**Hand-over note: courier robot for pavements**

The customer runs food and parcel deliveries in dense cities, where van and rider costs eat the margin on short trips. They want a small battery-driven delivery robot that drives itself along the pavement and carries orders in a locked, lidded hold. They will take 2,000 a year.

**Load and duty**
- Payload 23 kg. The hold takes at least 50 litres, and four pizza boxes 406 mm square and 50 mm high, lying flat.
- 14 hours on a charge: a third driving at walking pace, the rest waiting with sensors on. Depot chargers suit 48 V packs.
- 15 km/h on clear level paths. Loaded, it climbs 10° ramps and parks on them, also without power.
- It crosses 30 mm sills and heaved slabs, and keeps 80 mm clear underneath at all times.

**Size**
- At most 950 mm long and 700 mm wide with the wheels straight. Body no higher than 1.2 m, but drivers must see something bright up to at least 1.4 m.
- It turns round on a 2.2 m pavement without reversing.
- At most 110 kg empty, for the van's lift.

**People and service**
- The closing lid may not press a hand with more than 80 N anywhere.
- A bystander can stop it. Staff can open the hold when the power is dead.
- One technician changes the battery without lifting the robot.
- It lives outdoors in rain, sun and road salt. The hold is washed out daily.

**Money**
Works cost 7,500 euros, with all tools paid off over the first two years.

**Who makes it**
A mid-sized builder of light vehicles. It has its own machining, sheet metal, welding, painting and final assembly. Its regular suppliers cover plastics by every usual route, rubber, composites, castings, forgings, stampings, roll forming, extrusions, springs, textiles, electronics, and catalogue drives and sensors.

---

## Loads from the pavement

My mass budget is 96 kg empty, so 119 kg loaded and 119 × 9.81 / 4 = 292 N a wheel. For a drop off a kerb I take three times that, about 900 N on one wheel.

With 350 mm tyres:
- 10° ramp: 119 × 9.81 × sin 10° × 0.175 m = 35.5 N m, or 8.9 N m a wheel. Rolling drag of 1.5 % makes it 9.6.
- 30 mm sill: 292 N × 0.098 m = 29 N m at a climbing wheel.
- 14 hours: a 1,680 Wh pack allows 120 W on average.

## Turning on 2.2 m, with a pizza box on board

| Question | Chosen | Rejected, and why |
|---|---|---|
| Steering | both axles | Front only: turning circle about 2.8 m. Skid steering: about 27 N m a wheel to scrub round, three times the ramp's need |
| Drive | a gearless motor in each hub | Motors in the chassis: each shaft must follow both steering and springing |
| Hold | above the chassis | Between the wheels: a tyre at lock comes within 161 mm of the centreline, and half a box is 203 mm |
| Chassis | welded aluminium sheet | One large casting: its die would have to be paid off over 4,000 robots |
| Body | moulded tub | Laid-up glass fibre: hand work on every robot |

At lock the inner wheel stands at 30°. The turning centre is then 195 + 240 / tan 30.4° = 604 mm from the middle, and the outer tyre sweeps a circle of about 1.9 m.

The chassis is a closed box with a suspension bay at each end. The battery lies at the bottom and the drives above it. The hold's floor is at 430 mm.

## Wheels that drive, brake and steer

Each hub motor gives 12 N m rated and 35 N m peak, and turns at up to 270 rpm, which is 17.8 km/h. It runs on a 6203 and a 6004 bearing. Its fixed hollow shaft carries the leads, and a nut draws the shaft's keyed cone into a steel hub in the aluminium knuckle.

Spring-applied brakes give 30 N m at each front wheel and 10 N m at each rear one, because a stop unloads the rear. Together that is 80 N m against 35.5 on the ramp.

One 40 N m servo turns each axle through a crank and two tie rods. The kingpin stands 80 mm inside the tyre's middle, so a locked pair of wheels would need 2 × 0.8 × 292 × 0.08 = 37 N m, nearly the whole rating. The brakes are therefore released and the tyres roll round their kingpins. A pin in a slot stops the crank at 30°.

## Springs that hardly notice the payload

Double wishbones 102 mm long give 18 mm of bump and 26 mm of droop. The damper stands 50 mm out on the lower arm, so 900 N at the wheel becomes about 1,840 N in the damper. Frame pins are held at both ends in 7.94 mm plate.

The spring has 23 N/mm up to 325 N, about its load at ride height, then 75 N/mm. The payload adds 56 N a wheel and sinks the body 3 mm. At 23 N/mm throughout it would take 10 of the 18 mm.

## Keeping the heavy point loads off the tub

The tub is ASA, 4 mm thick. Bent aluminium rails inside its rim take the hinges, latch and handles, and metal sleeves in the walls let screws clamp metal on metal. A foam liner, 410 × 422 mm at its floor, lifts out for washing once its two screws are undone.

A self-locking 250 N actuator moves the lid. Its lever on the hinge is 81 mm, so it gives 20 N m; the lid's estimated 3.2 kg needs about 11. Weight and clutch together press with 31 N m / 0.695 m = 45 N at the front edge. Nearer the hinge the force grows, so sensing strips lie just inside the rear of the outer skirt and reverse the lid.

The lidar and the rear camera sit on one bent plate at the rear, which also cools the computer. The marker is a pennant on a 6 mm glass-fibre rod, which bends where a stiff mast would break.

## What each piece is made of

| Pieces | Material | Process, and what it asks |
|---|---|---|
| Floor, deck, bulkheads, end plates, tray, tub and bay frames, belly plate and catches, covers, rails, spine | aluminium 5052-H32 | laser and bend; pivots reamed after welding |
| Servo channel | aluminium 6063-T6 | extruded, sawn, bored |
| Wishbones, uprights | aluminium 6061-T6 | forged with 3° draft, then machined |
| Knuckle | aluminium 6061-T6 | milled from extrusion; alike above and below, so one serves all corners |
| Crank; tie rods, spacers | aluminium 6061-T6 | laser-cut plate; turned bar |
| Rim, motor cover | aluminium A356 | gravity die cast, with stock for turning |
| Wheel shaft; axle hub | 42CrMo4; C45 | turned |
| Tub, rim deck, lid panel, mast housing, tail bar, hub caps | ASA | moulded; stands sun without paint |
| Lid, face panel, bezels | PC | moulded; the lid is opal, to glow |
| Handles | PA6-GF30 | moulded |
| Liner; gaskets | foam | steam-moulded; die-cut |
| Pedestal; striker | A380; stainless 304 | pressure die cast; laser and bend |
| Diffusers; flag socket; pennant | acrylic; acetal; fabric | laser; turned; die-cut |
| Circuit boards | FR4 | etched and soldered |

The cost aim decides where tools go. One forging serves all eight wishbones, and both end plates are alike. Large moulds are kept for the body, where they replace hand work.

Bought in: tyres, motor parts, brakes, dampers, servos, battery, actuator, latch, hinges, computer, lidar and cameras.

## Power that fails safe

The stop button breaks one 48 V line that feeds the contactor, all brakes and every drive's enable. If it drops, the robot stops without help from a controller.

A 7 mm motor cable and the brake's lead arch over each upper wishbone in a free loop, bent to a radius of about 60 mm, and enter the chassis through a split gland. The other cables run inside the chassis and the body.

## Building and servicing

1. Weld the chassis; fit servos and cranks.
2. Hang the wishbones and dampers, then the wheels, built up on the bench.
3. Lower in the electronics tray, then the equipped tub.
4. Fit the rear plate, rim deck, mast, liner and lid.
5. Raise the battery from below and close the side covers.

For a battery change, two catches hold the pack while its screws are out. On the ground it is 110 mm high on its plate, while the end plates stand at 127 mm, so it slides out lengthwise, beside the catch pins, with about 17 mm to spare.

## Check against the brief

| Target | Verdict |
|---|---|
| 23 kg, 50 litres, four boxes | met as drawn: 30 kg on each tyre, rated for 60; 57 litres; boxes stacked 200 mm high in over 300; 2 mm beside a box at its tightest, so the foam moulder must agree a tolerance that keeps 406 mm free |
| 14 h | to be tested: computer, sensors, screen and modem take 73 W, about 81 W through the converter, which leaves 39 W for driving, brakes and lamps. Motor losses, slopes, steering and the pack's ageing must first be added up; if they need more, the pack must grow |
| 48 V chargers | open: the 48 V pack charges at 54.6 V and 12 A; the customer must tell us the depot chargers' end voltage and plug, which has to bridge the socket's two pilot poles |
| 15 km/h | met by motor speed: 17.8 |
| 10° ramp | met: 9.6 of 12 N m; brakes hold 2.3 times the load |
| 30 mm sill | to be tested: 29 of 35 N m, but it needs grip and a push from the other axle |
| 80 mm clear | not shown yet: 106 at rest, under the wheel brakes; 98 at full bump, under the catch pins, but both on unloaded tyres. Their sag at full bump must be worked out and stay under 18 mm, or the bump travel must be cut |
| 950 × 700 mm | met: 840 × 609; about 720 wide at full lock |
| Body 1.2 m, marker 1.4 m | met: 1.04 and 1.58 |
| Turn in 2.2 m | met: about 1.9 |
| 110 kg | met on the budget of 96 kg; to be weighed |
| 80 N at the lid | missed: 45 N in front and strips at the sides, but the notch round the mast and the hold's own rim have no strip, and at the notch's front edge it is already 31 N m / 0.19 m = 163 N. Before release, the mast's front must move back, because the 11 mm between it and the hold's curb, which the lid's edge shares, leave no room for a strip. Strips must then also run round the notch and along the hold's rim, there and at the sides to beyond 31 N m / 80 N = 0.39 m from the hinge, since the lid's weight is an estimate, and a force gauge must show under 80 N all round. Where the strips beside the hold's rim can lie has still to be worked out: at the sides the lid's seal and the flanges under the rim's screws leave 3.5 mm, and a strip is 4 mm wide. Neither change is in the model yet: it still has the mast's front 11 mm from the curb and lacks these further strips |
| Stop; opening without power | met: stop button; key lock, then about 45 N to lift the lid |
| Battery change | to be tested: the pack has about 17 mm of air under the end plates, less what the tyres sag, and its plate's six screws are reached only through the gap of about 120 mm under the floor |
| Rain, sun, salt, washing | to be tested; the liner's two screws are set with threadlocker, so quick fasteners must replace them for daily washing, and aren't in the model yet |
| 7,500 euros | not costed; shared forgings, sheet chassis and moulded body serve it. Parts, labour and a 4,000th of all tools must be summed before release |

Trade-offs I accept:
- The 80 mm kingpin offset lets one braking front wheel pull on the steering with 30 / 0.175 × 0.08 = 14 N m.
- At full bump and lock the tyres pass the tub with only 10 mm.
- The four corner handles need four different mouldings.

design.py (build123d, millimetres) builds the pieces and their assembly, and ends with product, the parts list, where each made piece names the folder of its shop programs. Its other words: bodies: what moves as one, the first standing still; joins: how the copies of a body hold; joints: a tree, each at 0 in the pose drawn; stops: copies that meet at the end of a range; loops: pins that close a linkage; rolls: how it runs on the floor; springs: their two ends; cables: drawn only; order: each copy with the way it comes from, and how far; show: about six seconds of the product at work; along: threaded on before the wire is fixed; bends: pressed aside as the other moves; carries: the load of its use; yearly: how many are made in a year; spec: the ratings, loads, sizes and flows of such a product; drives: what moves each axis; tools: tool points with their payload. Part 1 of 5:

FILE: design.py
"""Sidewalk delivery robot: four hub motor wheels, all sprung and steered, under a lidded tub."""
import functools
import math

from build123d import *


# ---------------------------------------------------------------- running gear
TYRE_D, TYRE_W, TYRE_WALL, TREAD_N, BEAD_GRIP, SIDEWALL_RIB = 350, 58, 5, 44, 0.3, 143
WHEELBASE, TRACK = 480, 550
AXLE_X, AXLE_Z = WHEELBASE / 2, TYRE_D / 2
SCRUB = 80  # kingpin to the tyre's middle
KINGPIN_Y = TRACK / 2 - SCRUB
FRONT_CRANK, REAR_CRANK, CRANK_LOCK, CRANK_STOP = -25, 21, 28, 30
LEAD_IN = 0.5  # chamfer at the mouth of a bore

# wheel, along its axis from the tyre's middle, outward positive
RIM_R, BEAD_R, WELL_R, RIM_W, BEAD_W, WELL_W, RIM_IN_R, WEB_T = 133.5, 127, 117, 44, 36, 14, 112, 6  # ETRTO 254 drop-centre rim
SEAT_W, SEAT_TAPER, HUMP_W = 7, 5, 2
SLOT_N, SLOT_R, SLOT_W, SLOT_ARC = 6, 106, 11, 28
DRUM_R, DRUM_BORE_R, DRUM_Z0, DRUM_Z1, DOME_R, DOME_Z, DOME_T = 97, 85, -19, 16, 87, 27, 4
CAP_R, CAP_T = 90, 2.5
MAGNET_W, STATOR_R, STATOR_W, AIR_GAP = 25, 77, 24, 0.7
OUTER_BEARING, OUTER_BEARING_Z = (17, 40, 12), 10  # 6203
INNER_BEARING, INNER_BEARING_Z = (20, 42, 12), -31  # 6004
BEARING_PRESS, BEARING_SLIDE, KNURL, BOND_LINE = 0.02, 0.02, 0.06, 0.1  # N7 for the turning outer rings, g6 for the inner ones; the bushes are drawn at their nominal size
SHAFT_CLIP, COVER_CLIP = (19, 1.3, 1.2, 2.6, 4), (44.5, 1.85, 1.75, 4.1, 5.9)  # DIN 471 20 and DIN 472 42 hold the 6004 both ways: groove, its width, and the ring's thickness, width and lugs
WAVE_WASHER, WAVE_WASHER_T = (17.2, 24, 0.9), 0.25  # at its working height
OUTER_SEAT_R, INNER_SEAT_R = (OUTER_BEARING[1] - BEARING_PRESS) / 2, (INNER_BEARING[1] - BEARING_PRESS) / 2
SEAL, SEAL_Z, RING_CORD, RING_SEAT = (20, 35, 7), -40, 1.5, 2.1
COVER_Z, COVER_T, COVER_SCREW_R, BOSS_R, BOSS_FLATS = -25, 4, 91.5, 26, 46
BRAKE_R, BRAKE_Z, BRAKE_HOLE, BRAKE_GAP, BRAKE_SEAL = 69, -52, 26, 1.5, (110, 126, 6)
SHAFT_END, SHAFT_COLLAR_D, STATOR_SEAT_D, STATOR_Z, SHAFT_BORE = -85, 26, 23, 1, 8
TAPER, TAPER_Z, HUB_D, HUB_FLANGE_D, LOCK_WASHER = 1 / 10, -42, 28, 36, (17, 30.7, 3.4)  # the shaft's cone in its steel hub
SOCKET_NOSE, MOTOR_PLUG, PLUG_DIP = (10, 6), (13, 13), 45
P_CLIP, P_CLIP_REACH, P_CLIP_LEG, P_CLIP_WALL = (10, 12), 18, 1.6, 2.3  # holds the motor cable and the brake lead to the knuckle
MOTOR_CABLE, FIXED_BEND, FLEXING_BEND, LOOP_TOP = 7, 22, 60, 292  # 3 diameters at least where it lies still, 7.5 where it flexes
KEY, KEY_L, KEY_Z, KEY_FLOOR = 5, 20, -57, 6.2  # DIN 6885
KEYWAY_R = KEY_FLOOR + KEY + 0.3
LEAD_SLOT_Z, LEAD_SLOT_L = -8.5, 18
VALVE_D, VALVE_R, VALVE_SEAT, VALVE_SCREW_L, VALVE_BORE, VALVE_LEAN = 5, 105, 111.4, 11, 2, 35
SLEEVE_GRIP = 0.7  # how far a rubber sleeve or cap is stretched onto its seat
STOCK = 1.5  # machining stock on castings

# knuckle, about the kingpin at axle height, y outward
KNUCKLE_H, KNUCKLE_FACE, KNUCKLE_BACK, KNUCKLE_HALF, NOSE_R, NUT_ROOM = 76, SCRUB + BRAKE_Z, 8, 36, 14, 36
BALL = (-52, -14)  # the steering arm's ball, angled inward for Ackermann steering
PRONG_R, PRONG_T, BALL_W, PRONG_END = 10, 9, 16, -33
KINGPIN_BUSH, KINGPIN_L, KINGPIN_SUNK, BUSH_FLANGE = (12, 14, 12, 20), 20, 4, 1  # bore, outside, length and flange
EYE_R, EYE_FACE, EYE_GAP, UPRIGHT_W = 16.5, KNUCKLE_H / 2 - KINGPIN_SUNK + KINGPIN_L - BUSH_FLANGE - 0.1, 1.5, 43.8

# wishbones, a parallelogram
PIVOT_Y, ARM_L, LOWER_Z, UPPER_Z, ARM_R, ARM_T = 58, 102, 142, 252, 10.5, 13
FORK_IN, FORK_OUT, DAMPER_ON_ARM, ARM_WEB, FORK_LEAD = 23, 35, 50, 27, (1, 3)
BUSH_D, PIN_D, TRAVEL = 12, 10, (-15, 10)  # droop and bump; at full bump and lock the tyres clear the tub by 10
DAMPER_TOP = (116, 320)
DAMPER_FOOT = (PIVOT_Y + DAMPER_ON_ARM, LOWER_Z)
DAMPER_L = math.dist(DAMPER_TOP, DAMPER_FOOT)
SPRING_D, SPRING_WIRE, SPRING_COILS, SPRING_L, SPRING_FREE, SPRING_SEAT = 38, 5.5, 10, 95, 109, 30
BUMP_RUBBER, SPACER_SPIGOT = (22, 33), (12, 6)
FORGE_DRAFT = 3
CRANK_R, CRANK_SPLAY, CRANK_T, STOP_PIN, STOP_PIN_R, STOP_SLOT_W = 50, 20, 15.88, (10, 30), 38, 11.1
SERVO_PILOT, SERVO_PCD, SERVO_D, SERVO_L, GEARBOX_L = 42, 52, 60, 134, 62
OUTPUT_D, OUTPUT_PCD, OUTPUT_PILOT, OUTPUT_PIN = 40, 31.5, 14, 5  # the servo's output flange
CRANK_PIN = (-CRANK_R * math.cos(math.radians(CRANK_SPLAY)), CRANK_R * math.sin(math.radians(CRANK_SPLAY)))
TIE_L = math.dist(CRANK_PIN, (BALL[0], KINGPIN_Y + BALL[1]))
ROD_END_L, ROD_END_IN, TIE_D = 42, 13, 14

# ---------------------------------------------------------------- chassis
SHEET, PLATE, SKIN_T, RAIL_T, SPINE_T, DECK_SHEET = 3.04, 7.94, 3.04, 3.04, 4.76, 4.76
BEND_R = 1.25  # inner radius in thicknesses
GASKET_T, GASKET_GAP, GASKET_SPACER = 3, 2, (5.3, 10)  # sponge, squeezed by a third: the screws clamp on spacers
HATCH_GASKET_T, HATCH_GROOVE, HATCH_GASKET_W, FACE_GASKET_T, FACE_GAP = 2, 1.4, 8, 1.5, 1
CLINCH = {4: (5.4, 7.9, 2), 5: (6.4, 8.7, 2), 6: (8.7, 11, 4)}  # self-clinching nuts: hole, body and its height
STANDOFF_SHANK = {3: 4.2, 4: 7.1}
LIMITER, LIMITER_PLAY = {4: (4.3, 6), 5: (5.3, 10), 6: (6.4, 10)}, 0.2  # sleeves in the plastic walls, so that each screw clamps metal on metal
SPINE_LIMITER, SPINE_WASHER, RIM_FLANGE = (5.3, 8, 14), (5.3, 15, 1), (10, 1)  # the spine's limiters have a flange that sets its gasket's squeeze
FLOOR_Z, DECK_Z, FRAME_Y, BOX_X, FRAME_X = 130, 352, 131.5, 168, 286
DECK_UNDER, FLOOR_TOP, FLOOR_LIP, DECK_LIP = DECK_Z - DECK_SHEET, FLOOR_Z + SHEET, 156, 304
BAY_X0, BAY_X1 = BOX_X + PLATE, FRAME_X - PLATE
WELD_PLAY, FRAME_PIN_L, PIN_SEAL, PIN_WASHER = 0.35, 120, (9.6, 16, 2.5), (8.4, 16, 1.6)  # the pins' shoulders stand proud of the bulkheads, so that their nuts can't draw the frame in
FRAME_PIN_X = FRAME_X - FRAME_PIN_L
ARM_X0, ARM_X1 = BAY_X0 - AXLE_X + BUSH_FLANGE + WELD_PLAY, BAY_X1 - AXLE_X - BUSH_FLANGE - WELD_PLAY
HATCH = (310, 210)
CHANNEL_Y, CHANNEL_Z, CHANNEL_TOP, CHANNEL_FLOOR, CHANNEL_WALL, SERVO_WAY = 42, 207, 285, 6, 4, (56, 33)
COVER_SCREWS = [(-96, 316), (0, 316), (96, 316), (-110, 146), (110, 146)]
TUB_SCREWS = [(x, y) for x in (-235, 235) for y in (-92, 92)]  # from above, into nuts under the deck
SPINE_FOOT_SCREWS = [(y, 287) for y in (-66, -22, 22, 66)]
PIVOTS = [(PIVOT_Y, LOWER_Z), (PIVOT_Y, UPPER_Z), DAMPER_TOP]
WHEEL_GLAND, SERVO_GLAND, GLAND_HOLE, ELBOW_D, ELBOW_LEAN = (84, 215), (0, 320), 20, 15, 20
MOTOR_LEAD, BRAKE_LEAD, CHARGE_LEAD, STOP_LEAD, KEY_LEAD, RETURN_LEAD, TAIL_LEAD, DATA_LEAD, MAST_LEAD = -3.5, 2, -4.5, 2, 6.5, 6.5, 2, 4, 5  # from the middle of their glands
BATTERY, BATTERY_SCREWS = (240, 200, 104), [(x, y) for x in (-100, 100) for y in (-80, 80)]  # 110 high on its plate: it slides out between the wheels, 16 under the end plates
BELLY, BELLY_Z, BELLY_SCREWS = (272, 244), FLOOR_Z - GASKET_GAP, [(x, y) for x in (-110, 0, 110) for y in (-113, 113)]
BATTERY_PLUG, BATTERY_PLUG_AT, BATTERY_SOCKET, BATTERY_SOCKET_SCREW = (20, 44, 20), (0, -62), (30, 68, 29), 28
CATCH_AT, CATCH, CATCH_SPACER, CATCH_PIN_L, CATCH_RUBBER = (158, 114), (38, 20), (6.3, 12, 6), 12, (6, 10, 1)  # beside the battery's way out
TRAY_Z, TRAY_X, TRAY_FOOT_X, TRAY_Y = 270, 128, 152, 102
TRAY_SCREWS = [(x, y) for x in (-143, 143) for y in (-86, 86)]
BOARD_T, STANDOFF_L = 1.6, 8
DRIVE_BOARD, POWER_BOARD, BODY_BOARD, EYE_BOARD, BOARD_MARGIN = (64, 90), (100, 120), (72, 110), (98, 98), 4.5
DRIVE_AT, POWER_AT, CONTACTOR_AT, CONVERTER_AT = (87, 52), (0, 37), (32, -62), (-32, -62)

# ---------------------------------------------------------------- tub, in the frame of its sloping rim
RIM_Z, RIM_SLOPE = 759, 4.5
TUB_REAR, TUB_FRONT, TUB_Y, TUB_CORNER, TUB_FOOT_R, TUB_WALL = -355, 339, 255, 50, 40, 4
REAR_LEAN, FRONT_LEAN, SIDE_LEAN = 6, 5.5, 5
DECK_T, DECK_LIP_H, MOUTH, MOUTH_X, CURB_H = 3.5, 10, (440, 449), 64, 5
HOLD, HOLD_Z, LINER_T, LINER_FLOOR, LINER_DRAFT, LINER_FEET = (410, 422), 430, 9, 12, 0.5, (130, 146)  # 57 litres: a 406 mm box and a finger beside it
LINER_FLANGE, LINER_RIBS, LINER_RIB, LINER_EAR, LINER_BUSH = (437, 448), (-120, 0, 120), (360, 16, 8), (28, 246), (4.3, 8, 14)
SERVICE, SERVICE_COLLAR, SERVICE_SCREW, SERVICE_STANDOFF_L = (150, 190), 8, (85, 105), 10  # the hatch over the power board
TUB_PILOT, TUB_GATE = (8, 6), 110
COLLAR_H, SLOT_COLLAR_H, COLLAR_W, DRAINS = 4, 8, 2.5, [(x, y) for x in (-200, 200) for y in (-178, 178)]
LID_GAP, LID_TOP, LID_T, LID_OVER, LID_EDGE_R, NOTCH_X, NOTCH_Y, LID_OPEN = 1.5, 28, 3.5, 1, 5, -166, 112, 58
LEAF_T, PANEL_T, HINGE_Y, HINGE_W, LEAF_L, LEAF_HOLE = 5, 3, 150, 60, 34, 20
HINGE_X, PANEL_Z = TUB_REAR - LID_OVER, 2 * LEAF_T
LUG, ACTUATOR_FOOT, ACTUATOR_Y, EYE_W = (-276, 18.5), (-235, -215), 150, 12
LID_SEAL = (10, 7)  # squeezed to 5 on the deck's curb and the liner's rim
LID_CLUTCH = 20  # N m at the hinge of the shut lid, where the actuator slips; over a third less when it is open
ACTUATOR_L = math.dist(LUG, ACTUATOR_FOOT)
EDGE_STRIP, EDGE_INSET, EDGE_FRONT, EDGE_ARC, EDGE_END = (4, 7), 4, 30, 65, (16, 12)  # the safety edges under the lid's skirt
LID_LEAD, LEAD_SLOT, LID_SOCKET_D, LID_PLUG = (-318, -195), (-8, 22, 14), 8, (10, 26)  # the lid light's M8 plug hangs through a slot in the deck
LATCH_X, LATCH_HOLES, CLAW_PIVOT, CLAW_OPEN, STRIKER_BAR = 310, 27, (0, -41), 45, -23
LATCH_TOP, LATCH_H, FRONT_RAIL_X, FRONT_RAIL_Y, FRONT_RAIL_H = -DECK_T - RAIL_T, 52, 298, 185, 36
HANDLE_Z, HANDLE_H, HANDLE_BASE_H, HANDLE_SIDE, HANDLE_WALL = -26, 30, 38, 16, 3.5
FRONT_HANDLE, REAR_HANDLE = (243, 366, 140), (-273, -424, 165)  # its end on the side wall, its tip, its end on the cross wall
HANDLE_SCREW_X, HANDLE_SCREW_Y = {1: 268, -1: -296}, {1: 170, -1: 188}
RAIL_MID, RAIL_HALF, RAIL_LEG, RAIL_Y, RAIL_SCREWS = -10, 292, 32, 238, (-270, -90, 90, 270)
HINGE_RAIL_Y, HINGE_RAIL_H = 198, 72
WINDOW_AT, WINDOW_SIZE = (260, -220), (22, 42)
FLAG_AT, FLAG_HUB, FLAG_BASE, FLAG_LEAN, WHIP_D, WHIP_L, WHIP_IN, PENNANT = (96, -25), (36, 18), (46, 4), 13, 6, 895, 16, (284, 174, 140)
WHIP_SCREW_AT, WHIP_SCREW_L = 6, 12  # above the whip's foot
SPINE_Y, SPINE_TOP, SPINE_NOSE, SPINE_FOOT_Z, SPINE_JOG_Z, SPINE_FOOT_Y, SPINE_STEP_B = 110, 160, -274, 268, 352, 88, -418
SPINE_SCREWS = [(a, b) for a in (-88, 88) for b in (-60, -210, -350)]
PORT, PORT_B = (136, 204), -270  # opening in the tub's rear wall for the computer
COMPUTER, COMPUTER_B, COMPUTER_HOLES, SOCKET_B, STOP_B, REAR_CAMERA_B = (120, 110, 55), -275, 45, -352, 62, 128
MAIN_SWITCH_A, CHARGE_SOCKET_D, CAMERA_DOME = 42, 32, (36, 11)
RELEASE_A, RELEASE_L, BOWDEN_BEND = -MAIN_SWITCH_A, 40, 50  # the key lock that opens the latch without power
MAST_Y, MAST_T, MAST_EDGE_R, SHELF_Z, SHELF_X = 108, 3, 6, 24, -171
SCREEN_FOOT, SCREEN_HEAD, VISOR_KNEE, VISOR_TIP = (-247, SHELF_Z), (-328, 129), (-296, 138), (-276, 146)
SCREEN, BUTTON_X, SPEAKER_AT, GRILLE = (196, 112, 4), -208, (-331, 54), ((8.5, 8), (13.5, 14), (18.5, 18), (23.5, 22))
MAST_SCREWS, MAST_BOSS_H = [(a, b) for a in (-66, 66) for b in (72, 110)], 9
LIDAR_X, PEDESTAL_R, PEDESTAL_H, PEDESTAL_T, PEDESTAL_RIB, LIDAR_PCD, LIDAR_LEAD = -329, 50, 40, 3, 115, 50, -12
LIDAR_D, LIDAR_H, LIDAR_WINDOW_D, LIDAR_CAP_H = 87, 49, 72, 17
TAIL_B, TAIL_BAR, TAIL_LAMP, TAIL_FLUTES, TAIL_SCREW = -183, (320, 76, 12), (72, 14), 24, 50
FACE_B, FACE, EYE_Y, EYE_RING, COVER_WALL = -110, (276, 122, 14), 60, (33, 43), 2.5
FACE_SCREWS = [(a, b) for a in (-122, 122) for b in (-20, 20)]
BAY_FRAME_X, BAY_FRAME_L, BODY_BOARD_X, TRUNK_HOLES = -233, 82, -233, [(-125, -35), (-125, 35)]
TUB_FRAME_X, TUB_FRAME_Y, TUB_FRAME_H = (-270, 262), 172, 30
CAMERA_D, DEPTH_B, DEPTH_LENS, SONAR_AT, SONAR_D = 12, -215, 25, (130, -290), 18  # depth camera and sonars

# where the plugs stand on each board
DRIVE_PLUGS = {"supply": (0, -36), "motor": (0, 37), "brake": (27, 20), "bus": (-26, -19), "sensors": (-27, 6)}
POWER_PLUGS = {"battery": (0, -36), "to contactor": (19, -52), "from contactor": (34, -34), "converter": (-24, -52), "coil": (-42, -38), "charge": (-27, -29), "trunk": (-24, 52), "stop": (-3, 54),
               "drive 1": (42, 20), "drive 2": (42, -16), "drive 3": (-42, 20), "drive 4": (-42, -16), "bus 1": (43, 38), "bus 2": (43, 2), "bus 3": (-43, 38), "bus 4": (-43, 2),
               "servo 1": (16, 35), "servo 2": (-16, 35), "battery bus": (34, -47), "main switch": (10, 54), "stop return": (22, 54), "pack charge": (-10, -21.5), "pilot": (-29, -3)}
BODY_PLUGS = {"computer": (-28, 36), "tail": (-28, 17), "speakers": (-28, 0), "button": (-28, -16), "lid light": (-28, -32), "actuator": (0, 49), "modem": (0, -49),
              "trunk": (29, 35), "latch": (29, 15), "eyes": (29, -6), "sonars": (29, -30), "edges": (-16, -49)}
EYE_PLUG, EYE_BOARD_HOLE = (0, -22), 16


def sin(a):
    return math.sin(math.radians(a))


def cos(a):
    return math.cos(math.radians(a))


def turned(p, a):
    return p[0] * cos(a) - p[1] * sin(a), p[0] * sin(a) + p[1] * cos(a)


RIM = Plane((0, 0, RIM_Z), (cos(RIM_SLOPE), 0, -sin(RIM_SLOPE)), (sin(RIM_SLOPE), 0, cos(RIM_SLOPE)))
REAR = Plane(RIM.from_local_coords((TUB_REAR, 0, -DECK_T)), (0, -1, 0), (-cos(REAR_LEAN), 0, -sin(REAR_LEAN)))
FRONT = Plane(RIM.from_local_coords((TUB_FRONT, 0, -DECK_T)), (0, 1, 0), (cos(FRONT_LEAN), 0, -sin(FRONT_LEAN)))
SIDE = {s: Plane(RIM.from_local_coords((0, s * TUB_Y, -DECK_T)), RIM.x_dir * -s, RIM.y_dir * s * cos(SIDE_LEAN) - RIM.z_dir * sin(SIDE_LEAN)) for s in (1, -1)}
SPINE_IN, SPINE_OUT = REAR.offset(GASKET_GAP), REAR.offset(GASKET_GAP + SPINE_T)
UP = (Align.CENTER, Align.CENTER, Align.MIN)
PITCH = {3: 0.5, 4: 0.7, 5: 0.8, 6: 1, 8: 1.25, 10: 1.5}


def on(plane, a, b, n=0):
    return plane.from_local_coords((a, b, n))


def in_rim(plane):
    """The same plane, seen from the rim's frame."""
    return Plane(RIM.location.inverse() * plane.location)


def outline(points, plane=Plane.XY):
    """A face through corners (x, y) or (x, y, radius)."""
    corners, edges, ends = [Vector(p[0], p[1]) for p in points], [], []
    for k, (p, c) in enumerate(zip(points, corners)):
        if len(p) < 3 or not p[2]:
            ends.append((c, c))
            continue
        a, b = (corners[k - 1] - c).normalized(), (corners[(k + 1) % len(corners)] - c).normalized()
        half = math.acos(a.dot(b)) / 2
        ends.append((c + a * (p[2] / math.tan(half)), c + b * (p[2] / math.tan(half))))
        edges.append(Edge.make_three_point_arc(ends[-1][0], c + (a + b).normalized() * (p[2] / math.sin(half) - p[2]), ends[-1][1]))
    edges += [Edge.make_line(ends[k - 1][1], ends[k][0]) for k in range(len(ends)) if (ends[k - 1][1] - ends[k][0]).length > 1e-6]
    face = Face(Wire(edges))
    return plane * (face if face.normal_at().Z > 0 else -face)


def rect(x0, x1, y0, y1, r=0):
    return [(x0, y0, r), (x1, y0, r), (x1, y1, r), (x0, y1, r)]


def centred(size, grown=0, r=0):
    return rect(-size[0] / 2 - grown, size[0] / 2 + grown, -size[1] / 2 - grown, size[1] / 2 + grown, r)


def both_sides(half):
    """Corners on +y, and their mirror images."""
    return [*half, *((p[0], -p[1], *p[2:]) for p in reversed(half) if p[1])]


def shifted(points, by, closed=True):
    """The corners of a path, moved to the left of its run."""
    out = []
    for k, p in enumerate(points):
        c = Vector(p[0], p[1])
        a = (c - Vector(*points[k - 1][:2])).normalized() if k or closed else None
        b = (Vector(*points[(k + 1) % len(points)][:2]) - c).normalized() if k < len(points) - 1 or closed else a
        a = a if a is not None else b
        q = c + Vector(-a.Y - b.Y, a.X + b.X) * (by / (1 + a.dot(b)))
        out.append((q.X, q.Y, max(p[2] - math.copysign(1, a.cross(b).Z) * by, 0.5) if len(p) > 2 and p[2] else 0))
    return out


def bent(path, t, plane):
    """The section of a sheet that lies left of the path, each bend with the same inner radius."""
    left = lambda a, b, c: (b[0] - a[0]) * (c[1] - b[1]) > (b[1] - a[1]) * (c[0] - b[0])
    under = [path[0], *((*b, BEND_R * t + t * left(a, b, c)) for a, b, c in zip(path, path[1:], path[2:])), path[-1]]
    return outline(under + shifted(under, t, closed=False)[::-1], plane)


def spin(profile, mode=Mode.ADD):
    revolve(outline(profile, Plane.XZ), Axis.Z, mode=mode)


def hole(at, along, d, depth, kind="drill", leads=0):
    """kind: "drill", "ream", "bore" or "tap" (all through), "blind" or "blind tap"; leads: how many of its ends have a lead-in."""
    return {"at": Vector(at), "along": Vector(along).normalized(), "d": d, "depth": depth, "kind": kind, "leads": leads}


def mouths(h):
    """The chamfered ends of a hole, each with the way into it."""
    return [(h["at"], h["along"]), (h["at"] + h["along"] * h["depth"], -h["along"])][:h["leads"]]


def drill(holes):
    tools = [Solid.make_cylinder(h["d"] / 2, h["depth"] + 1, Plane(h["at"] - h["along"], z_dir=h["along"])) for h in holes]
    tools += [Solid.make_cylinder((h["d"] - PITCH[h["d"]]) / 2, h["depth"] + 3 * PITCH[h["d"]], Plane(h["at"], z_dir=h["along"])) for h in holes if h["kind"] == "blind tap"]
    chamfers = [Solid.make_cone(h["d"] / 2 + LEAD_IN + 0.2, h["d"] / 2 - 0.2, LEAD_IN + 0.4, Plane(at - along * 0.2, z_dir=along)) for h in holes for at, along in mouths(h)]
    for cuts in filter(None, (tools, chamfers)):
        add(cuts, mode=Mode.SUBTRACT)


def ring(bore, outside, z0, z1, mode=Mode.ADD):
    spin(rect(bore / 2, outside / 2, z0, z1), mode)


def block(x0, x1, y0, y1, z0, z1, r=0, mode=Mode.ADD, taper=0):
    extrude(outline(rect(x0, x1, y0, y1, r), Plane.XY.offset(z0)), z1 - z0, taper=taper, mode=mode)


def pin(at, along, d, length, mode=Mode.ADD, tip=None):
    plane = Plane(at, z_dir=along)
    add(Solid.make_cone(d / 2, tip / 2, length, plane) if tip else Solid.make_cylinder(d / 2, length, plane), mode=mode)


def gasket(shape, opening, holes, t):
    """Cut from sponge; holes are (x, y, diameter)."""
    with BuildPart() as part:
        extrude(outline(shape), t)
        extrude(outline(opening), t, mode=Mode.SUBTRACT)
        drill([hole((x, y, 0), (0, 0, 1), d, t) for x, y, d in holes])
    return part.part


def spacer_holes(screws):
    return [(x, y, GASKET_SPACER[1]) for x, y in screws]


def board_holes(size, at=(0, 0)):
    return [(at[0] + x * (size[0] / 2 - BOARD_MARGIN), at[1] + y * (size[1] / 2 - BOARD_MARGIN)) for x in (-1, 1) for y in (-1, 1)]


# ================================================================ wheel
RIM_HOLES = [hole((*turned((COVER_SCREW_R, 0), 30 + 60 * k), DRUM_Z0), (0, 0, 1), 5, 12, "blind tap") for k in range(6)]
VALVE_HOLE = hole((WELL_R, 0, 0), (-1, 0, 0), VALVE_D + 0.2, 7)
SEAT_TOE = (BEAD_R - SEAT_W * sin(SEAT_TAPER), SEAT_W - BEAD_W / 2)
HUMP_Z = SEAT_TOE[1] + HUMP_W / 2
# Flange, tapered bead seat, hump, and the slope into a well that is deeper than the flange is high
RIM_WELL = [(RIM_R + 3, -BEAD_W / 2), (BEAD_R, -BEAD_W / 2, 0.5), (*SEAT_TOE, 0.5), (BEAD_R, HUMP_Z), (BEAD_R, HUMP_Z + HUMP_W / 2), (WELL_R, -WELL_W / 2, 1.5)]


def rim_slots():
    """The windows between drum and rim, drafted from the middle of the web."""
    r0, r1 = SLOT_R - SLOT_W / 2, SLOT_R + SLOT_W / 2
    arc = lambda r: Edge.make_three_point_arc(*(turned((r, 0), a * SLOT_ARC / 2) for a in (-1, 0, 1)))
    side = lambda a: Edge.make_line(turned((r0, 0), a * SLOT_ARC / 2), turned((r1, 0), a * SLOT_ARC / 2))
    with BuildPart() as slot:
        face = Face(Wire([arc(r0), side(1), arc(r1), side(-1)]))
        extrude(face.fillet_2d(2, face.vertices()), WEB_T / 2 + 0.5, both=True, taper=-3)
    return [Rot(0, 0, 360 / SLOT_N * k) * slot.part for k in range(SLOT_N)]


def rim_casting():
    z0, lip, boss = DRUM_Z0 - STOCK, RIM_W / 2, OUTER_BEARING_Z - STOCK
    tyre_side = [(RIM_IN_R, WEB_T / 2, 1.5), (RIM_IN_R + 1, WELL_W / 2 + 2, 3), (BEAD_R - 5, WELL_W / 2 + 7, 3), (BEAD_R - 4, lip - 2, 2), (BEAD_R + 1, lip), (RIM_R + 1, lip), (RIM_R + 1.8, 0)]
    with BuildPart() as rim:
        spin([(0, DOME_Z), (DOME_R - 0.4, DOME_Z, 3), (DOME_R, DRUM_Z1, 1), (DRUM_R, DRUM_Z1, 3), (DRUM_R + 0.6, WEB_T / 2, 1.5), *both_sides(tyre_side),
              (DRUM_R + 0.6, -WEB_T / 2, 1.5), (DRUM_R - 0.1, z0), (DRUM_BORE_R - 1.2, z0), (DRUM_BORE_R - 2.8, DOME_Z - DOME_T, 2),
              (BOSS_R + 0.6, DOME_Z - DOME_T, 3), (BOSS_R, boss), (18.6, boss), (18, DOME_Z - DOME_T, 0.9), (0, DOME_Z - DOME_T)])
        add(rim_slots(), mode=Mode.SUBTRACT)
    return rim.part


def make_rim():
    """Rim, web and motor drum in one gravity die casting."""
    seat = OUTER_SEAT_R
    with BuildPart() as rim:
        add(rim_casting())
        ring(2 * RIM_R, 2 * RIM_R + 10, -RIM_W, RIM_W, Mode.SUBTRACT)
        spin(both_sides(RIM_WELL), Mode.SUBTRACT)
        spin([(0, DRUM_Z0 - 3), (DRUM_R + 2, DRUM_Z0 - 3), (DRUM_R + 2, DRUM_Z0), (DRUM_BORE_R + RING_SEAT, DRUM_Z0), (DRUM_BORE_R, DRUM_Z0 + RING_SEAT), (DRUM_BORE_R, MAGNET_W / 2),
              (40, MAGNET_W / 2), (40, OUTER_BEARING_Z), (seat + 0.5, OUTER_BEARING_Z), (seat, OUTER_BEARING_Z + 0.5), (seat, OUTER_BEARING_Z + OUTER_BEARING[2]), (0, OUTER_BEARING_Z + OUTER_BEARING[2])], Mode.SUBTRACT)
        drill([*RIM_HOLES, VALVE_HOLE])
    return rim.part


def make_hub_cap():
    top = DOME_Z + CAP_T
    with BuildPart() as cap:
        spin([(0, top), (13, top), (13.5, top - 0.5), (26, top - 0.5), (26.5, top), (CAP_R - 0.4, top, 5), (CAP_R, DRUM_Z1 + 1), (CAP_R - CAP_T, DRUM_Z1 + 1), (CAP_R - CAP_T - 0.3, DOME_Z, 2.5), (0, DOME_Z)])
    return cap.part


COVER_HOLES = [hole((h["at"].X, h["at"].Y, COVER_Z), (0, 0, 1), 5.5, DRUM_Z0 - COVER_Z + 1) for h in RIM_HOLES]
SPIGOT_R, SPIGOT_Z, COLLAR_Z = DRUM_BORE_R - 0.06, -14, INNER_BEARING_Z + INNER_BEARING[2]


def cover_casting():
    z0, z1, inside = SEAL_Z - STOCK, SPIGOT_Z + STOCK, COVER_Z + COVER_T
    with BuildPart() as cover:
        spin([(14, z0), (BOSS_R + 1, z0), (BOSS_R + 1.6, COVER_Z - 1), (DRUM_R + 1.5, COVER_Z - 1), (DRUM_R + 1.2, DRUM_Z0 + 1), (SPIGOT_R + 1.3, DRUM_Z0 + 1), (SPIGOT_R + 1, SPIGOT_Z + 1),
              (SPIGOT_R - 4, SPIGOT_Z + 1), (SPIGOT_R - 4.5, inside, 2), (BOSS_R + 0.3, inside, 1), (BOSS_R, z1), (19.5, z1), (19, INNER_BEARING_Z + 1), (13, INNER_BEARING_Z + 1), (13.2, COVER_Z - 7)])
    return cover.part


COVER_INSIDE = [(INNER_SEAT_R + 0.5, SPIGOT_Z), (INNER_SEAT_R, SPIGOT_Z - 0.5), (INNER_SEAT_R, INNER_BEARING_Z), (15, INNER_BEARING_Z),
                (15, SEAL_Z + SEAL[2] + 0.3), (SEAL[1] / 2, SEAL_Z + SEAL[2] + 0.3), (SEAL[1] / 2, SEAL_Z + 0.7), (SEAL[1] / 2 + 0.7, SEAL_Z)]
COVER_BACK = [(BOSS_R - 0.7, SEAL_Z), (BOSS_R, SEAL_Z + 0.7), (BOSS_R, COVER_Z), (DRUM_R - 0.7, COVER_Z), (DRUM_R, COVER_Z + 0.7)]
COVER_SPIGOT = [(DRUM_R, DRUM_Z0), (SPIGOT_R, DRUM_Z0), (SPIGOT_R, SPIGOT_Z - 0.5), (SPIGOT_R - 0.5, SPIGOT_Z)]


def make_motor_cover():
    """Carries the seal, and the inner bearing between a shoulder and a circlip; two flats on its boss drive the brake disc."""
    with BuildPart() as cover:
        add(cover_casting())
        spin([*COVER_INSIDE, *COVER_BACK, *COVER_SPIGOT], Mode.INTERSECT)
        ring(0, COVER_CLIP[0], COLLAR_Z, COLLAR_Z + COVER_CLIP[1], Mode.SUBTRACT)
        for s in (1, -1):
            block(-30, 30, s * BOSS_FLATS / 2, s * 30, SEAL_Z - 1, COVER_Z - 2, mode=Mode.SUBTRACT)
        drill(COVER_HOLES)
    return cover.part


NUT_Z = KNUCKLE_BACK - SCRUB
SHAFT_TIP = OUTER_BEARING_Z + OUTER_BEARING[2]
taper_r = lambda z: (INNER_BEARING[0] + TAPER * (z - TAPER_Z)) / 2
INNER_JOURNAL, OUTER_JOURNAL, WASHER_Z = (INNER_BEARING[0] - BEARING_SLIDE) / 2, (OUTER_BEARING[0] - BEARING_SLIDE) / 2, OUTER_BEARING_Z - WAVE_WASHER[2]
SHAFT_INNER = [(7, SHAFT_END), (8, SHAFT_END + 1), (8, NUT_Z + 3), (taper_r(NUT_Z + 3.5), NUT_Z + 3.5), (INNER_JOURNAL, TAPER_Z - BEARING_SLIDE / TAPER), (INNER_JOURNAL, COLLAR_Z), (SHAFT_COLLAR_D / 2, COLLAR_Z)]
SHAFT_OUTER = [(SHAFT_COLLAR_D / 2, STATOR_Z), ((STATOR_SEAT_D + KNURL) / 2, STATOR_Z), ((STATOR_SEAT_D + KNURL) / 2, WASHER_Z - 0.5), (STATOR_SEAT_D / 2 - 0.3, WASHER_Z), (OUTER_JOURNAL, WASHER_Z),
               (OUTER_JOURNAL, SHAFT_TIP - 0.5), (8, SHAFT_TIP)]
SHAFT_BORE_END = LEAD_SLOT_Z


def make_wheel_shaft():
    """Fixed and hollow: the motor's leads run through it. M16 x 1.5 at the inner end, 50 N m, draws its cone into the hub; the stator's seat is knurled."""
    # the leads are potted in the slot, which keeps them off its edges; the potting is left out
    with BuildPart() as shaft:
        spin([(SHAFT_BORE / 2, SHAFT_END), *SHAFT_INNER, *SHAFT_OUTER, (0, SHAFT_TIP), (0, SHAFT_BORE_END + 0.3 * SHAFT_BORE), (SHAFT_BORE / 2, SHAFT_BORE_END)])
        ring(SHAFT_CLIP[0], SHAFT_COLLAR_D, INNER_BEARING_Z - SHAFT_CLIP[1], INNER_BEARING_Z, Mode.SUBTRACT)
        with BuildSketch(Plane.YZ.offset(-1)):
            with Locations((0, LEAD_SLOT_Z)):
                SlotOverall(LEAD_SLOT_L, SHAFT_BORE - 0.05, rotation=90)
        extrude(amount=20, mode=Mode.SUBTRACT)
        with BuildSketch(Plane.YZ.offset(KEY_FLOOR)):
            with Locations((0, KEY_Z)):
                SlotOverall(KEY_L, KEY, rotation=90)
        extrude(amount=5, mode=Mode.SUBTRACT)
    return shaft.part


HUB_OUTSIDE = [(HUB_D / 2 - LEAD_IN, NUT_Z), ((HUB_D + KNURL) / 2, NUT_Z + 1), ((HUB_D + KNURL) / 2, BRAKE_Z), (HUB_FLANGE_D / 2, BRAKE_Z)]
HUB_INSIDE = [(taper_r(TAPER_Z) + LEAD_IN, TAPER_Z), (taper_r(TAPER_Z - LEAD_IN), TAPER_Z - LEAD_IN), (taper_r(NUT_Z), NUT_Z)]


def make_axle_hub():
    """Knurled into the knuckle, so that the nut's force and the motor's torque go from steel to steel."""
    with BuildPart() as hub:
        spin([*HUB_OUTSIDE, (HUB_FLANGE_D / 2, TAPER_Z), *HUB_INSIDE])
        block(0, KEYWAY_R, -KEY / 2, KEY / 2, NUT_Z, TAPER_Z, mode=Mode.SUBTRACT)
    return hub.part


def make_tyre():
    """60/80-10, which is 254 + 2 x 48 across; a rib runs round each sidewall."""
    r, mid, wrap, heel = TYRE_W / 2, TYRE_D / 2 - TYRE_W / 2, 112, BEAD_W / 2
    tread, room = [Vector(mid + r * cos(a), r * sin(a)) for a in range(-wrap, wrap + 1, wrap // 4)], turned((r - TYRE_WALL, 0), 100)
    bead = [(mid + room[0], room[1]), (RIM_R + 6, heel + 1), (RIM_R + 1, 13), (SEAT_TOE[0] - BEAD_GRIP, 0.5 - SEAT_TOE[1]), (BEAD_R - BEAD_GRIP, heel - 1), (BEAD_R + 1, heel), (RIM_R + 0.3, heel),
            (RIM_R + 0.3, RIM_W / 2 + 1), (tread[-1].X, tread[-1].Y)]
    edges = [Edge.make_line((a[0], s * a[1]), (b[0], s * b[1])) for a, b in zip(bead, bead[1:]) for s in (1, -1)]
    edges += [Edge.make_spline(tread), Edge.make_three_point_arc(bead[0], (mid + r - TYRE_WALL, 0), (bead[0][0], -bead[0][1]))]
    groove = Solid.make_box(6, 2.5, 32, Plane((-2.8, -1.25, -16)))
    with BuildPart() as tyre:
        revolve(Plane.XZ * Face(Wire(edges)), Axis.Z)
        add([Rot(0, 0, (k + 0.5 + s / 8) * 360 / TREAD_N) * Pos(mid, 0, 0) * Rot(0, -s * 36, 0) * Pos(r, 0, 0) * Rot(s * 22, 0, 0) * groove for k in range(TREAD_N) for s in (1, -1)], mode=Mode.SUBTRACT)
        for s in (1, -1):
            ring(2 * SIDEWALL_RIB - 1.5, 2 * SIDEWALL_RIB + 1.5, s * (r - 2), s * (r + 0.5))
    return tyre.part


def make_valve():
    """The elbow stands in a window of the rim; its stem is bent toward the hub."""
    knee, stem = Vector(VALVE_R, 0, 16), Vector(-sin(VALVE_LEAN), 0, cos(VALVE_LEAN))
    with BuildPart() as valve:
        pin((VALVE_SEAT, 0, 0), (-1, 0, 0), 8, 10)
        pin((VALVE_R, 0, 0), (0, 0, 1), 6, knee.Z)
        with Locations(knee):
            Sphere(3.5)
        pin(knee, stem, 6, 6)
        pin(knee + stem * 6, stem, 8, 9)
        pin((VALVE_SEAT, 0, 0), (-1, 0, 0), VALVE_D, 8, Mode.SUBTRACT)
        pin((VALVE_R, 0, 0), (0, 0, 1), VALVE_BORE, knee.Z, Mode.SUBTRACT)
    return valve.part


def make_valve_screw():
    """Hollow, with a sealing ring under its head; it holds the elbow from the rim's well."""
    with BuildPart() as screw:
        spin([(VALVE_BORE / 2, -VALVE_SCREW_L), (VALVE_D / 2, -VALVE_SCREW_L), (VALVE_D / 2, 0), (5, 0), (5, 2), (4, 3), (VALVE_BORE / 2, 3)])
        socket(3, 3, 2)
    return screw.part


PLUG_OUTLET = (8, 0, -10)


def make_motor_socket():
    """Potted into the shaft's end; bearing, seal, hub, nut and spanner all pass over it."""
    with BuildPart() as socket:
        ring(0, SHAFT_BORE - 0.1, 0, 8)
        ring(0, SOCKET_NOSE[0], -SOCKET_NOSE[1], 0)
    return socket.part


def make_motor_plug():
    """Moulded on the motor cable, which leaves along x; it passes the bulkhead's gland hole."""
    # the sleeve that screws it to the socket is drawn as one with it
    (d, length), mouth_r = MOTOR_PLUG, SOCKET_NOSE[0] / 2
    with BuildPart() as plug:
        spin([(0, -length - 1), (d / 2, -length - 1, 2), (d / 2, -1), (mouth_r, -1), (mouth_r, -SOCKET_NOSE[1]), (0, -SOCKET_NOSE[1])])
        pin((3, 0, PLUG_OUTLET[2]), (1, 0, 0), 7.5, PLUG_OUTLET[0] - 3)
    return plug.part


CLIP_AXIS = P_CLIP[0] / 2 + P_CLIP_WALL


def make_p_clip():
    """The leads run along y; the screw stands on z, and the loop hangs past the knuckle's edge."""
    # band and rubber lining are drawn as one
    (bore, wide), centre = P_CLIP, (P_CLIP_REACH, -P_CLIP[1] / 2, P_CLIP_LEG - CLIP_AXIS)
    with BuildPart() as clip:
        extrude(outline([(-wide / 2, -wide / 2, 5), (P_CLIP_REACH, -wide / 2), (P_CLIP_REACH, wide / 2), (-wide / 2, wide / 2, 5)]), P_CLIP_LEG)
        pin(centre, (0, 1, 0), 2 * CLIP_AXIS, wide)
        pin(centre, (0, 1, 0), bore, wide, Mode.SUBTRACT)
        drill([hole((0, 0, 0), (0, 0, 1), 5.3, P_CLIP_LEG)])
    return clip.part


def make_stator_core():
    with BuildPart() as core:
        ring(STATOR_SEAT_D, 36, STATOR_Z, 9)
        ring(34, 102, 3, 7)
        ring(100, 2 * STATOR_R, -STATOR_W / 2, STATOR_W / 2)
        with PolarLocations(36, 4, 45):
            Cylinder(9, 30, mode=Mode.SUBTRACT)
        with PolarLocations(STATOR_R, 24):
            Box(5, 2.5, STATOR_W, mode=Mode.SUBTRACT)
    return core.part


def make_stator_winding():
    """The end turns on one side of the stack."""
    with BuildPart() as winding:
        spin([(54, STATOR_W / 2), (73, STATOR_W / 2), (73, STATOR_W / 2 + 6, 3), (54, STATOR_W / 2 + 6, 3)])
    return winding.part


def make_hall_board():
    """Hall sensors, the encoder's reader and the terminals of the three phases."""
    with BuildPart() as board:
        block(23, 44, -11, 11, -7, 3, 2)
        block(28, 34, -5, 5, -15, -7)
    return board.part


def make_magnet_ring():
    with BuildPart() as magnets:
        ring(2 * STATOR_R + 2 * AIR_GAP, 2 * (DRUM_BORE_R - BOND_LINE), -MAGNET_W / 2, MAGNET_W / 2)
        with PolarLocations(STATOR_R + AIR_GAP, 20):
            Box(6, 2, MAGNET_W, mode=Mode.SUBTRACT)
    return magnets.part


def make_encoder_ring():
    with BuildPart() as track:
        ring(56, 68, COVER_Z + COVER_T, -16)
    return track.part


BRAKE_SEAL_Z = COVER_Z - BRAKE_GAP - BRAKE_SEAL[2]


def make_brake_seal():
    """A V-ring in the brake's face; its lip runs on the motor cover."""
    r, z = BRAKE_SEAL[0] / 2 - SLEEVE_GRIP, BRAKE_SEAL_Z
    with BuildPart() as seal:
        spin([(r, z), (r + 7, z), (r + 7, z + 4), (r + 4, z + 4), (r + 9, COVER_Z - 0.6), (r + 8.5, COVER_Z + 0.15), (r, z + 4.5)])
    return seal.part


def make_brake_body():
    """Its back is bedded in sealant on the knuckle, which closes its bore."""
    with BuildPart() as brake:
        ring(56, 2 * BRAKE_R, BRAKE_Z, COVER_Z - BRAKE_GAP)
        ring(*BRAKE_SEAL[:2], BRAKE_SEAL_Z, COVER_Z, Mode.SUBTRACT)
        ring(50, 104, -36, -30, Mode.SUBTRACT)
        ring(2 * BRAKE_R - 6, 2 * BRAKE_R + 2, -39, -38, Mode.SUBTRACT)
        drill([hole((x * BRAKE_HOLE, y * BRAKE_HOLE, BRAKE_Z), (0, 0, 1), 5, 12) for x in (1, -1) for y in (1, -1)])
    return brake.part


def make_brake_disc():
    with BuildPart() as disc:
        with BuildSketch(Plane.XY.offset(-35.8)):
            Circle(BOSS_R + 0.05)
            Rectangle(60, BOSS_FLATS + 0.1, mode=Mode.INTERSECT)
        bore = extrude(amount=5.6, mode=Mode.PRIVATE)
        ring(0, 102, -35.8, -30.2)
        add(bore, mode=Mode.SUBTRACT)
    return disc.part


# ================================================================ suspension and steering
KNUCKLE_PLAN = [(KNUCKLE_HALF, KNUCKLE_FACE, 3), (-47, KNUCKLE_FACE, 6), (BALL[0] - PRONG_R - 1.5, BALL[1] - PRONG_R, 9), (BALL[0] + PRONG_R - 2, BALL[1] - PRONG_R, 7), (PRONG_END - 1, KNUCKLE_BACK, 1.5),
                (-18, KNUCKLE_BACK, 1.5), (-11, -NOSE_R, 11), (11, -NOSE_R, 11), (18, KNUCKLE_BACK, 1.5), (KNUCKLE_HALF, KNUCKLE_BACK, 3)]
KNUCKLE_HOLES = [hole((0, KNUCKLE_FACE, 0), (0, -1, 0), HUB_D, KNUCKLE_FACE - KNUCKLE_BACK, "bore", 1),
                 *(hole((x * BRAKE_HOLE, KNUCKLE_FACE, z * BRAKE_HOLE), (0, -1, 0), 5.5, 21) for x in (1, -1) for z in (1, -1)),
                 *(hole((0, 0, s * KNUCKLE_H / 2), (0, 0, -s), 10, 22, "tap") for s in (1, -1)),
                 hole((*BALL, BALL_W / 2 + PRONG_T), (0, 0, -1), 8, BALL_W + 2 * PRONG_T, "ream", 2)]
KINGPIN_SEATS = [hole((0, 0, s * KNUCKLE_H / 2), (0, 0, -s), KINGPIN_BUSH[0], KINGPIN_SUNK, "bore", 1) for s in (1, -1)]


def make_knuckle():
    """Cut from an extrusion; alike above and below the axle, so one piece serves all four corners."""
    with BuildPart() as knuckle:
        extrude(outline(KNUCKLE_PLAN), KNUCKLE_H / 2, both=True)
        pin((0, KNUCKLE_BACK, 0), (0, -1, 0), NUT_ROOM, 30, Mode.SUBTRACT)
        block(-70, PRONG_END, -30, KNUCKLE_BACK, -BALL_W / 2, BALL_W / 2, mode=Mode.SUBTRACT)
        for s in (1, -1):
            block(-70, PRONG_END, -30, 40, s * (BALL_W / 2 + PRONG_T), s * KNUCKLE_H, mode=Mode.SUBTRACT)
        drill(KNUCKLE_HOLES + KINGPIN_SEATS)
    return knuckle.part


UPRIGHT_Y = PIVOT_Y + ARM_L - KINGPIN_Y
UPRIGHT_PIVOTS = [(UPRIGHT_Y, z - AXLE_Z) for z in (LOWER_Z, UPPER_Z)]
FLANGE_ROOM = 24

def upright_forging():
    back, front, inner, outer = UPRIGHT_Y - 11, UPRIGHT_Y + 11, KNUCKLE_H / 2 + EYE_GAP, EYE_FACE + 1.5
    with BuildPart() as upright:
        extrude(outline([(back, -outer, 12), (EYE_R + 4, -outer), (EYE_R + 4, -inner), (front, -inner, 6), (front, inner, 6), (EYE_R + 4, inner), (EYE_R + 4, outer), (front, outer, 6),
                         (front, UPRIGHT_PIVOTS[1][1] + 11, 10), (back, UPRIGHT_PIVOTS[1][1] + 11, 10)], Plane.YZ), EYE_R + 1, both=True, taper=FORGE_DRAFT)
        extrude(outline([(-EYE_R, -60), (EYE_R, -60), (EYE_R, EYE_R, EYE_R - 0.5), (-EYE_R, EYE_R, EYE_R - 0.5)]), 100, both=True, mode=Mode.INTERSECT)
        for y, z in UPRIGHT_PIVOTS:
            for s in (1, -1):
                pin((s * 14, y, z), (s, 0, 0), 19.6, UPRIGHT_W / 2 + 1 - 14, tip=18.6)
    return upright.part


UPRIGHT_HOLES = [*(hole((UPRIGHT_W / 2, y, z), (-1, 0, 0), BUSH_D, UPRIGHT_W, "ream", 2) for y, z in UPRIGHT_PIVOTS), hole((0, 0, EYE_FACE), (0, 0, -1), KINGPIN_BUSH[1], 2 * EYE_FACE, "ream", 2)]


def make_upright():
    with BuildPart() as upright:
        add(upright_forging())
        for s in (1, -1):
            block(s * UPRIGHT_W / 2, s * 30, -60, 0, -60, 100, mode=Mode.SUBTRACT)
            pin((0, 0, s * EYE_FACE), (0, 0, s), FLANGE_ROOM, 5, Mode.SUBTRACT)
        drill(UPRIGHT_HOLES)
    return upright.part


def arm_forging():
    wide, narrow, tip = FORK_OUT + 1.5, FORK_IN - 1.5, ARM_L + ARM_R + 3
    with BuildPart() as arm:
        extrude(outline([(ARM_X0 - 1.5, -ARM_R - 3), (ARM_X1 + 1.5, -ARM_R - 3), (ARM_X1 + 1.5, ARM_R + 2, 4), (wide, ARM_WEB + 2, 8), (wide, tip), (narrow, tip), (narrow, ARM_WEB, 9),
                         (-narrow, ARM_WEB, 9), (-narrow, tip), (-wide, tip), (-wide, ARM_WEB + 4, 8), (ARM_X0 - 1.5, ARM_R + 2, 4)]), ARM_R + 1, both=True, taper=FORGE_DRAFT)
        with BuildSketch(Plane.YZ) as side:
            with Locations((0, 0), (DAMPER_ON_ARM, 0), (ARM_L, 0)):
                Circle(ARM_R)
            with Locations((ARM_L / 2, 0)):
                Rectangle(ARM_L, ARM_T)
            fillet([v for v in side.vertices() if abs(abs(v.Y) - ARM_T / 2) < 0.01], 5)
        extrude(amount=80, both=True, mode=Mode.INTERSECT)
    return arm.part


ARM_HOLES = [hole((ARM_X1, 0, 0), (-1, 0, 0), BUSH_D, ARM_X1 - ARM_X0, "ream", 2), *(hole((FORK_OUT, y, 0), (-1, 0, 0), PIN_D, 2 * FORK_OUT, "ream", 1) for y in (DAMPER_ON_ARM, ARM_L))]
FORK_MOUTH = [(FORK_IN, ARM_L + ARM_R - FORK_LEAD[1]), (FORK_IN + 2 * FORK_LEAD[0], ARM_L + ARM_R + FORK_LEAD[1])]
ARM_FACED_FROM = DAMPER_ON_ARM - ARM_R - 1


def make_wishbone():
    """One forging serves above and below; the damper stands on the lower one and passes through the upper."""
    with BuildPart() as arm:
        add(arm_forging())
        block(ARM_X0, ARM_X1, -20, ARM_L + 20, -20, 20, mode=Mode.INTERSECT)
        block(-FORK_IN, FORK_IN, ARM_FACED_FROM - 5, ARM_L + 25, -20, 20, 4.76, Mode.SUBTRACT)
        for s in (1, -1):
            block(s * FORK_OUT, s * (FORK_OUT + 9.53), ARM_FACED_FROM - 5, ARM_L + 25, -20, 20, 4.76, Mode.SUBTRACT)
        extrude(outline([*FORK_MOUTH, *((-x, y) for x, y in reversed(FORK_MOUTH))]), 20, both=True, mode=Mode.SUBTRACT)
        drill(ARM_HOLES)
    return arm.part


OUTPUT_SCREWS = [turned((OUTPUT_PCD / 2, 0), 45 + 90 * k) for k in range(4)]
CRANK_PLAN = both_sides([(23, 22.5, 20), (CRANK_PIN[0] - 10, CRANK_PIN[1] + 12, 10)])
CRANK_HOLES = [*(hole((x, 0, CRANK_T), (0, 0, -1), d, CRANK_T, "ream", 1) for x, d in ((0, OUTPUT_PILOT), (OUTPUT_PCD / 2, OUTPUT_PIN), (-STOP_PIN_R, STOP_PIN[0]))),
               *(hole((x, y, CRANK_T), (0, 0, -1), 5.5, CRANK_T) for x, y in OUTPUT_SCREWS), *(hole((CRANK_PIN[0], s * CRANK_PIN[1], CRANK_T), (0, 0, -1), 8, CRANK_T, "tap") for s in (1, -1))]


def make_crank():
    """Bolted to the servo's flange; its pin runs in a slot of the channel, whose ends are the steering's stops."""
    with BuildPart() as crank:
        extrude(outline(CRANK_PLAN), CRANK_T)
        drill(CRANK_HOLES)
    return crank.part


TIE_TUBE_L, TIE_THREAD = TIE_L - 2 * (ROD_END_L - ROD_END_IN), 18


def make_tie_rod():
    with BuildPart() as rod:
        spin([(0, 0), (TIE_D / 2 - 0.5, 0), (TIE_D / 2, 0.5), (TIE_D / 2, TIE_TUBE_L - 0.5), (TIE_D / 2 - 0.5, TIE_TUBE_L), (0, TIE_TUBE_L)])
        drill([hole((0, 0, 0), (0, 0, 1), 8, TIE_THREAD, "blind tap"), hole((0, 0, TIE_TUBE_L), (0, 0, -1), 8, TIE_THREAD, "blind tap")])
    return rod.part


SPACER_D, SPACER_BORE = 16, 10.2
EYE_HALF, SPACER_PLAY = FORK_IN - 0.1, 0.3
LONG_SPACER, SHORT_SPACER = AXLE_X - EYE_HALF - BAY_X0 - SPACER_PLAY, BAY_X1 - AXLE_X - EYE_HALF - SPACER_PLAY


def spacer_spigot(length):
    r, end = SPACER_SPIGOT[0] / 2 + 0.02, length + SPACER_SPIGOT[1]
    return [(r - 0.3, end), (r, end - 0.5), (r, length), (SPACER_D / 2, length)]


def make_spacer(length):
    """Pressed into the damper's upper eye, so that the three go into the frame as one."""
    with BuildPart() as spacer:
        spin([(SPACER_BORE / 2, length + SPACER_SPIGOT[1]), *spacer_spigot(length), (SPACER_D / 2, LEAD_IN), (SPACER_D / 2 - LEAD_IN, 0), (SPACER_BORE / 2 + LEAD_IN, 0), (SPACER_BORE / 2, LEAD_IN)])
    return spacer.part


def make_spring():
    """Its close-wound coils keep it seated at full droop, and lie on each other under the empty robot."""
    # drawn as the tube that its coils fill
    with BuildPart() as spring:
        ring(SPRING_D - 2 * SPRING_WIRE, SPRING_D, 0, SPRING_L)
    return spring.part


def damper_length(lift):
    foot = turned((DAMPER_ON_ARM, 0), lift)
    return math.dist(DAMPER_TOP, (PIVOT_Y + foot[0], LOWER_Z + foot[1]))


BUMP, DROOP, PISTON_Z = DAMPER_L - damper_length(TRAVEL[1]), damper_length(TRAVEL[0]) - DAMPER_L, 96


def damper_eye(z):
    pin((-EYE_HALF, 0, z), (1, 0, 0), 20, 2 * EYE_HALF)
    drill([hole((EYE_HALF, 0, z), (-1, 0, 0), PIN_D + 0.05, 2 * EYE_HALF, leads=2)])


def make_damper_body():
    """From the lower eye; the piston meets a stop at each end of the wheel's travel."""
    seat = SPRING_SEAT + SPRING_L
    with BuildPart() as body:
        spin([(5.05, PISTON_Z - DROOP - 12), (12.5, PISTON_Z - DROOP - 12), (12.5, seat), (20, seat), (20, seat + 6), (12.5, seat + 6), (12.5, DAMPER_L - 22), (7, DAMPER_L - 14), (7, DAMPER_L), (0, DAMPER_L),
              (0, PISTON_Z + 10 + BUMP), (10, PISTON_Z + 10 + BUMP), (10, PISTON_Z - DROOP), (5.05, PISTON_Z - DROOP)])
        damper_eye(DAMPER_L)
        drill([hole((s * EYE_HALF, 0, DAMPER_L), (-s, 0, 0), SPACER_SPIGOT[0], SPACER_SPIGOT[1] + 0.5) for s in (1, -1)])
    return body.part
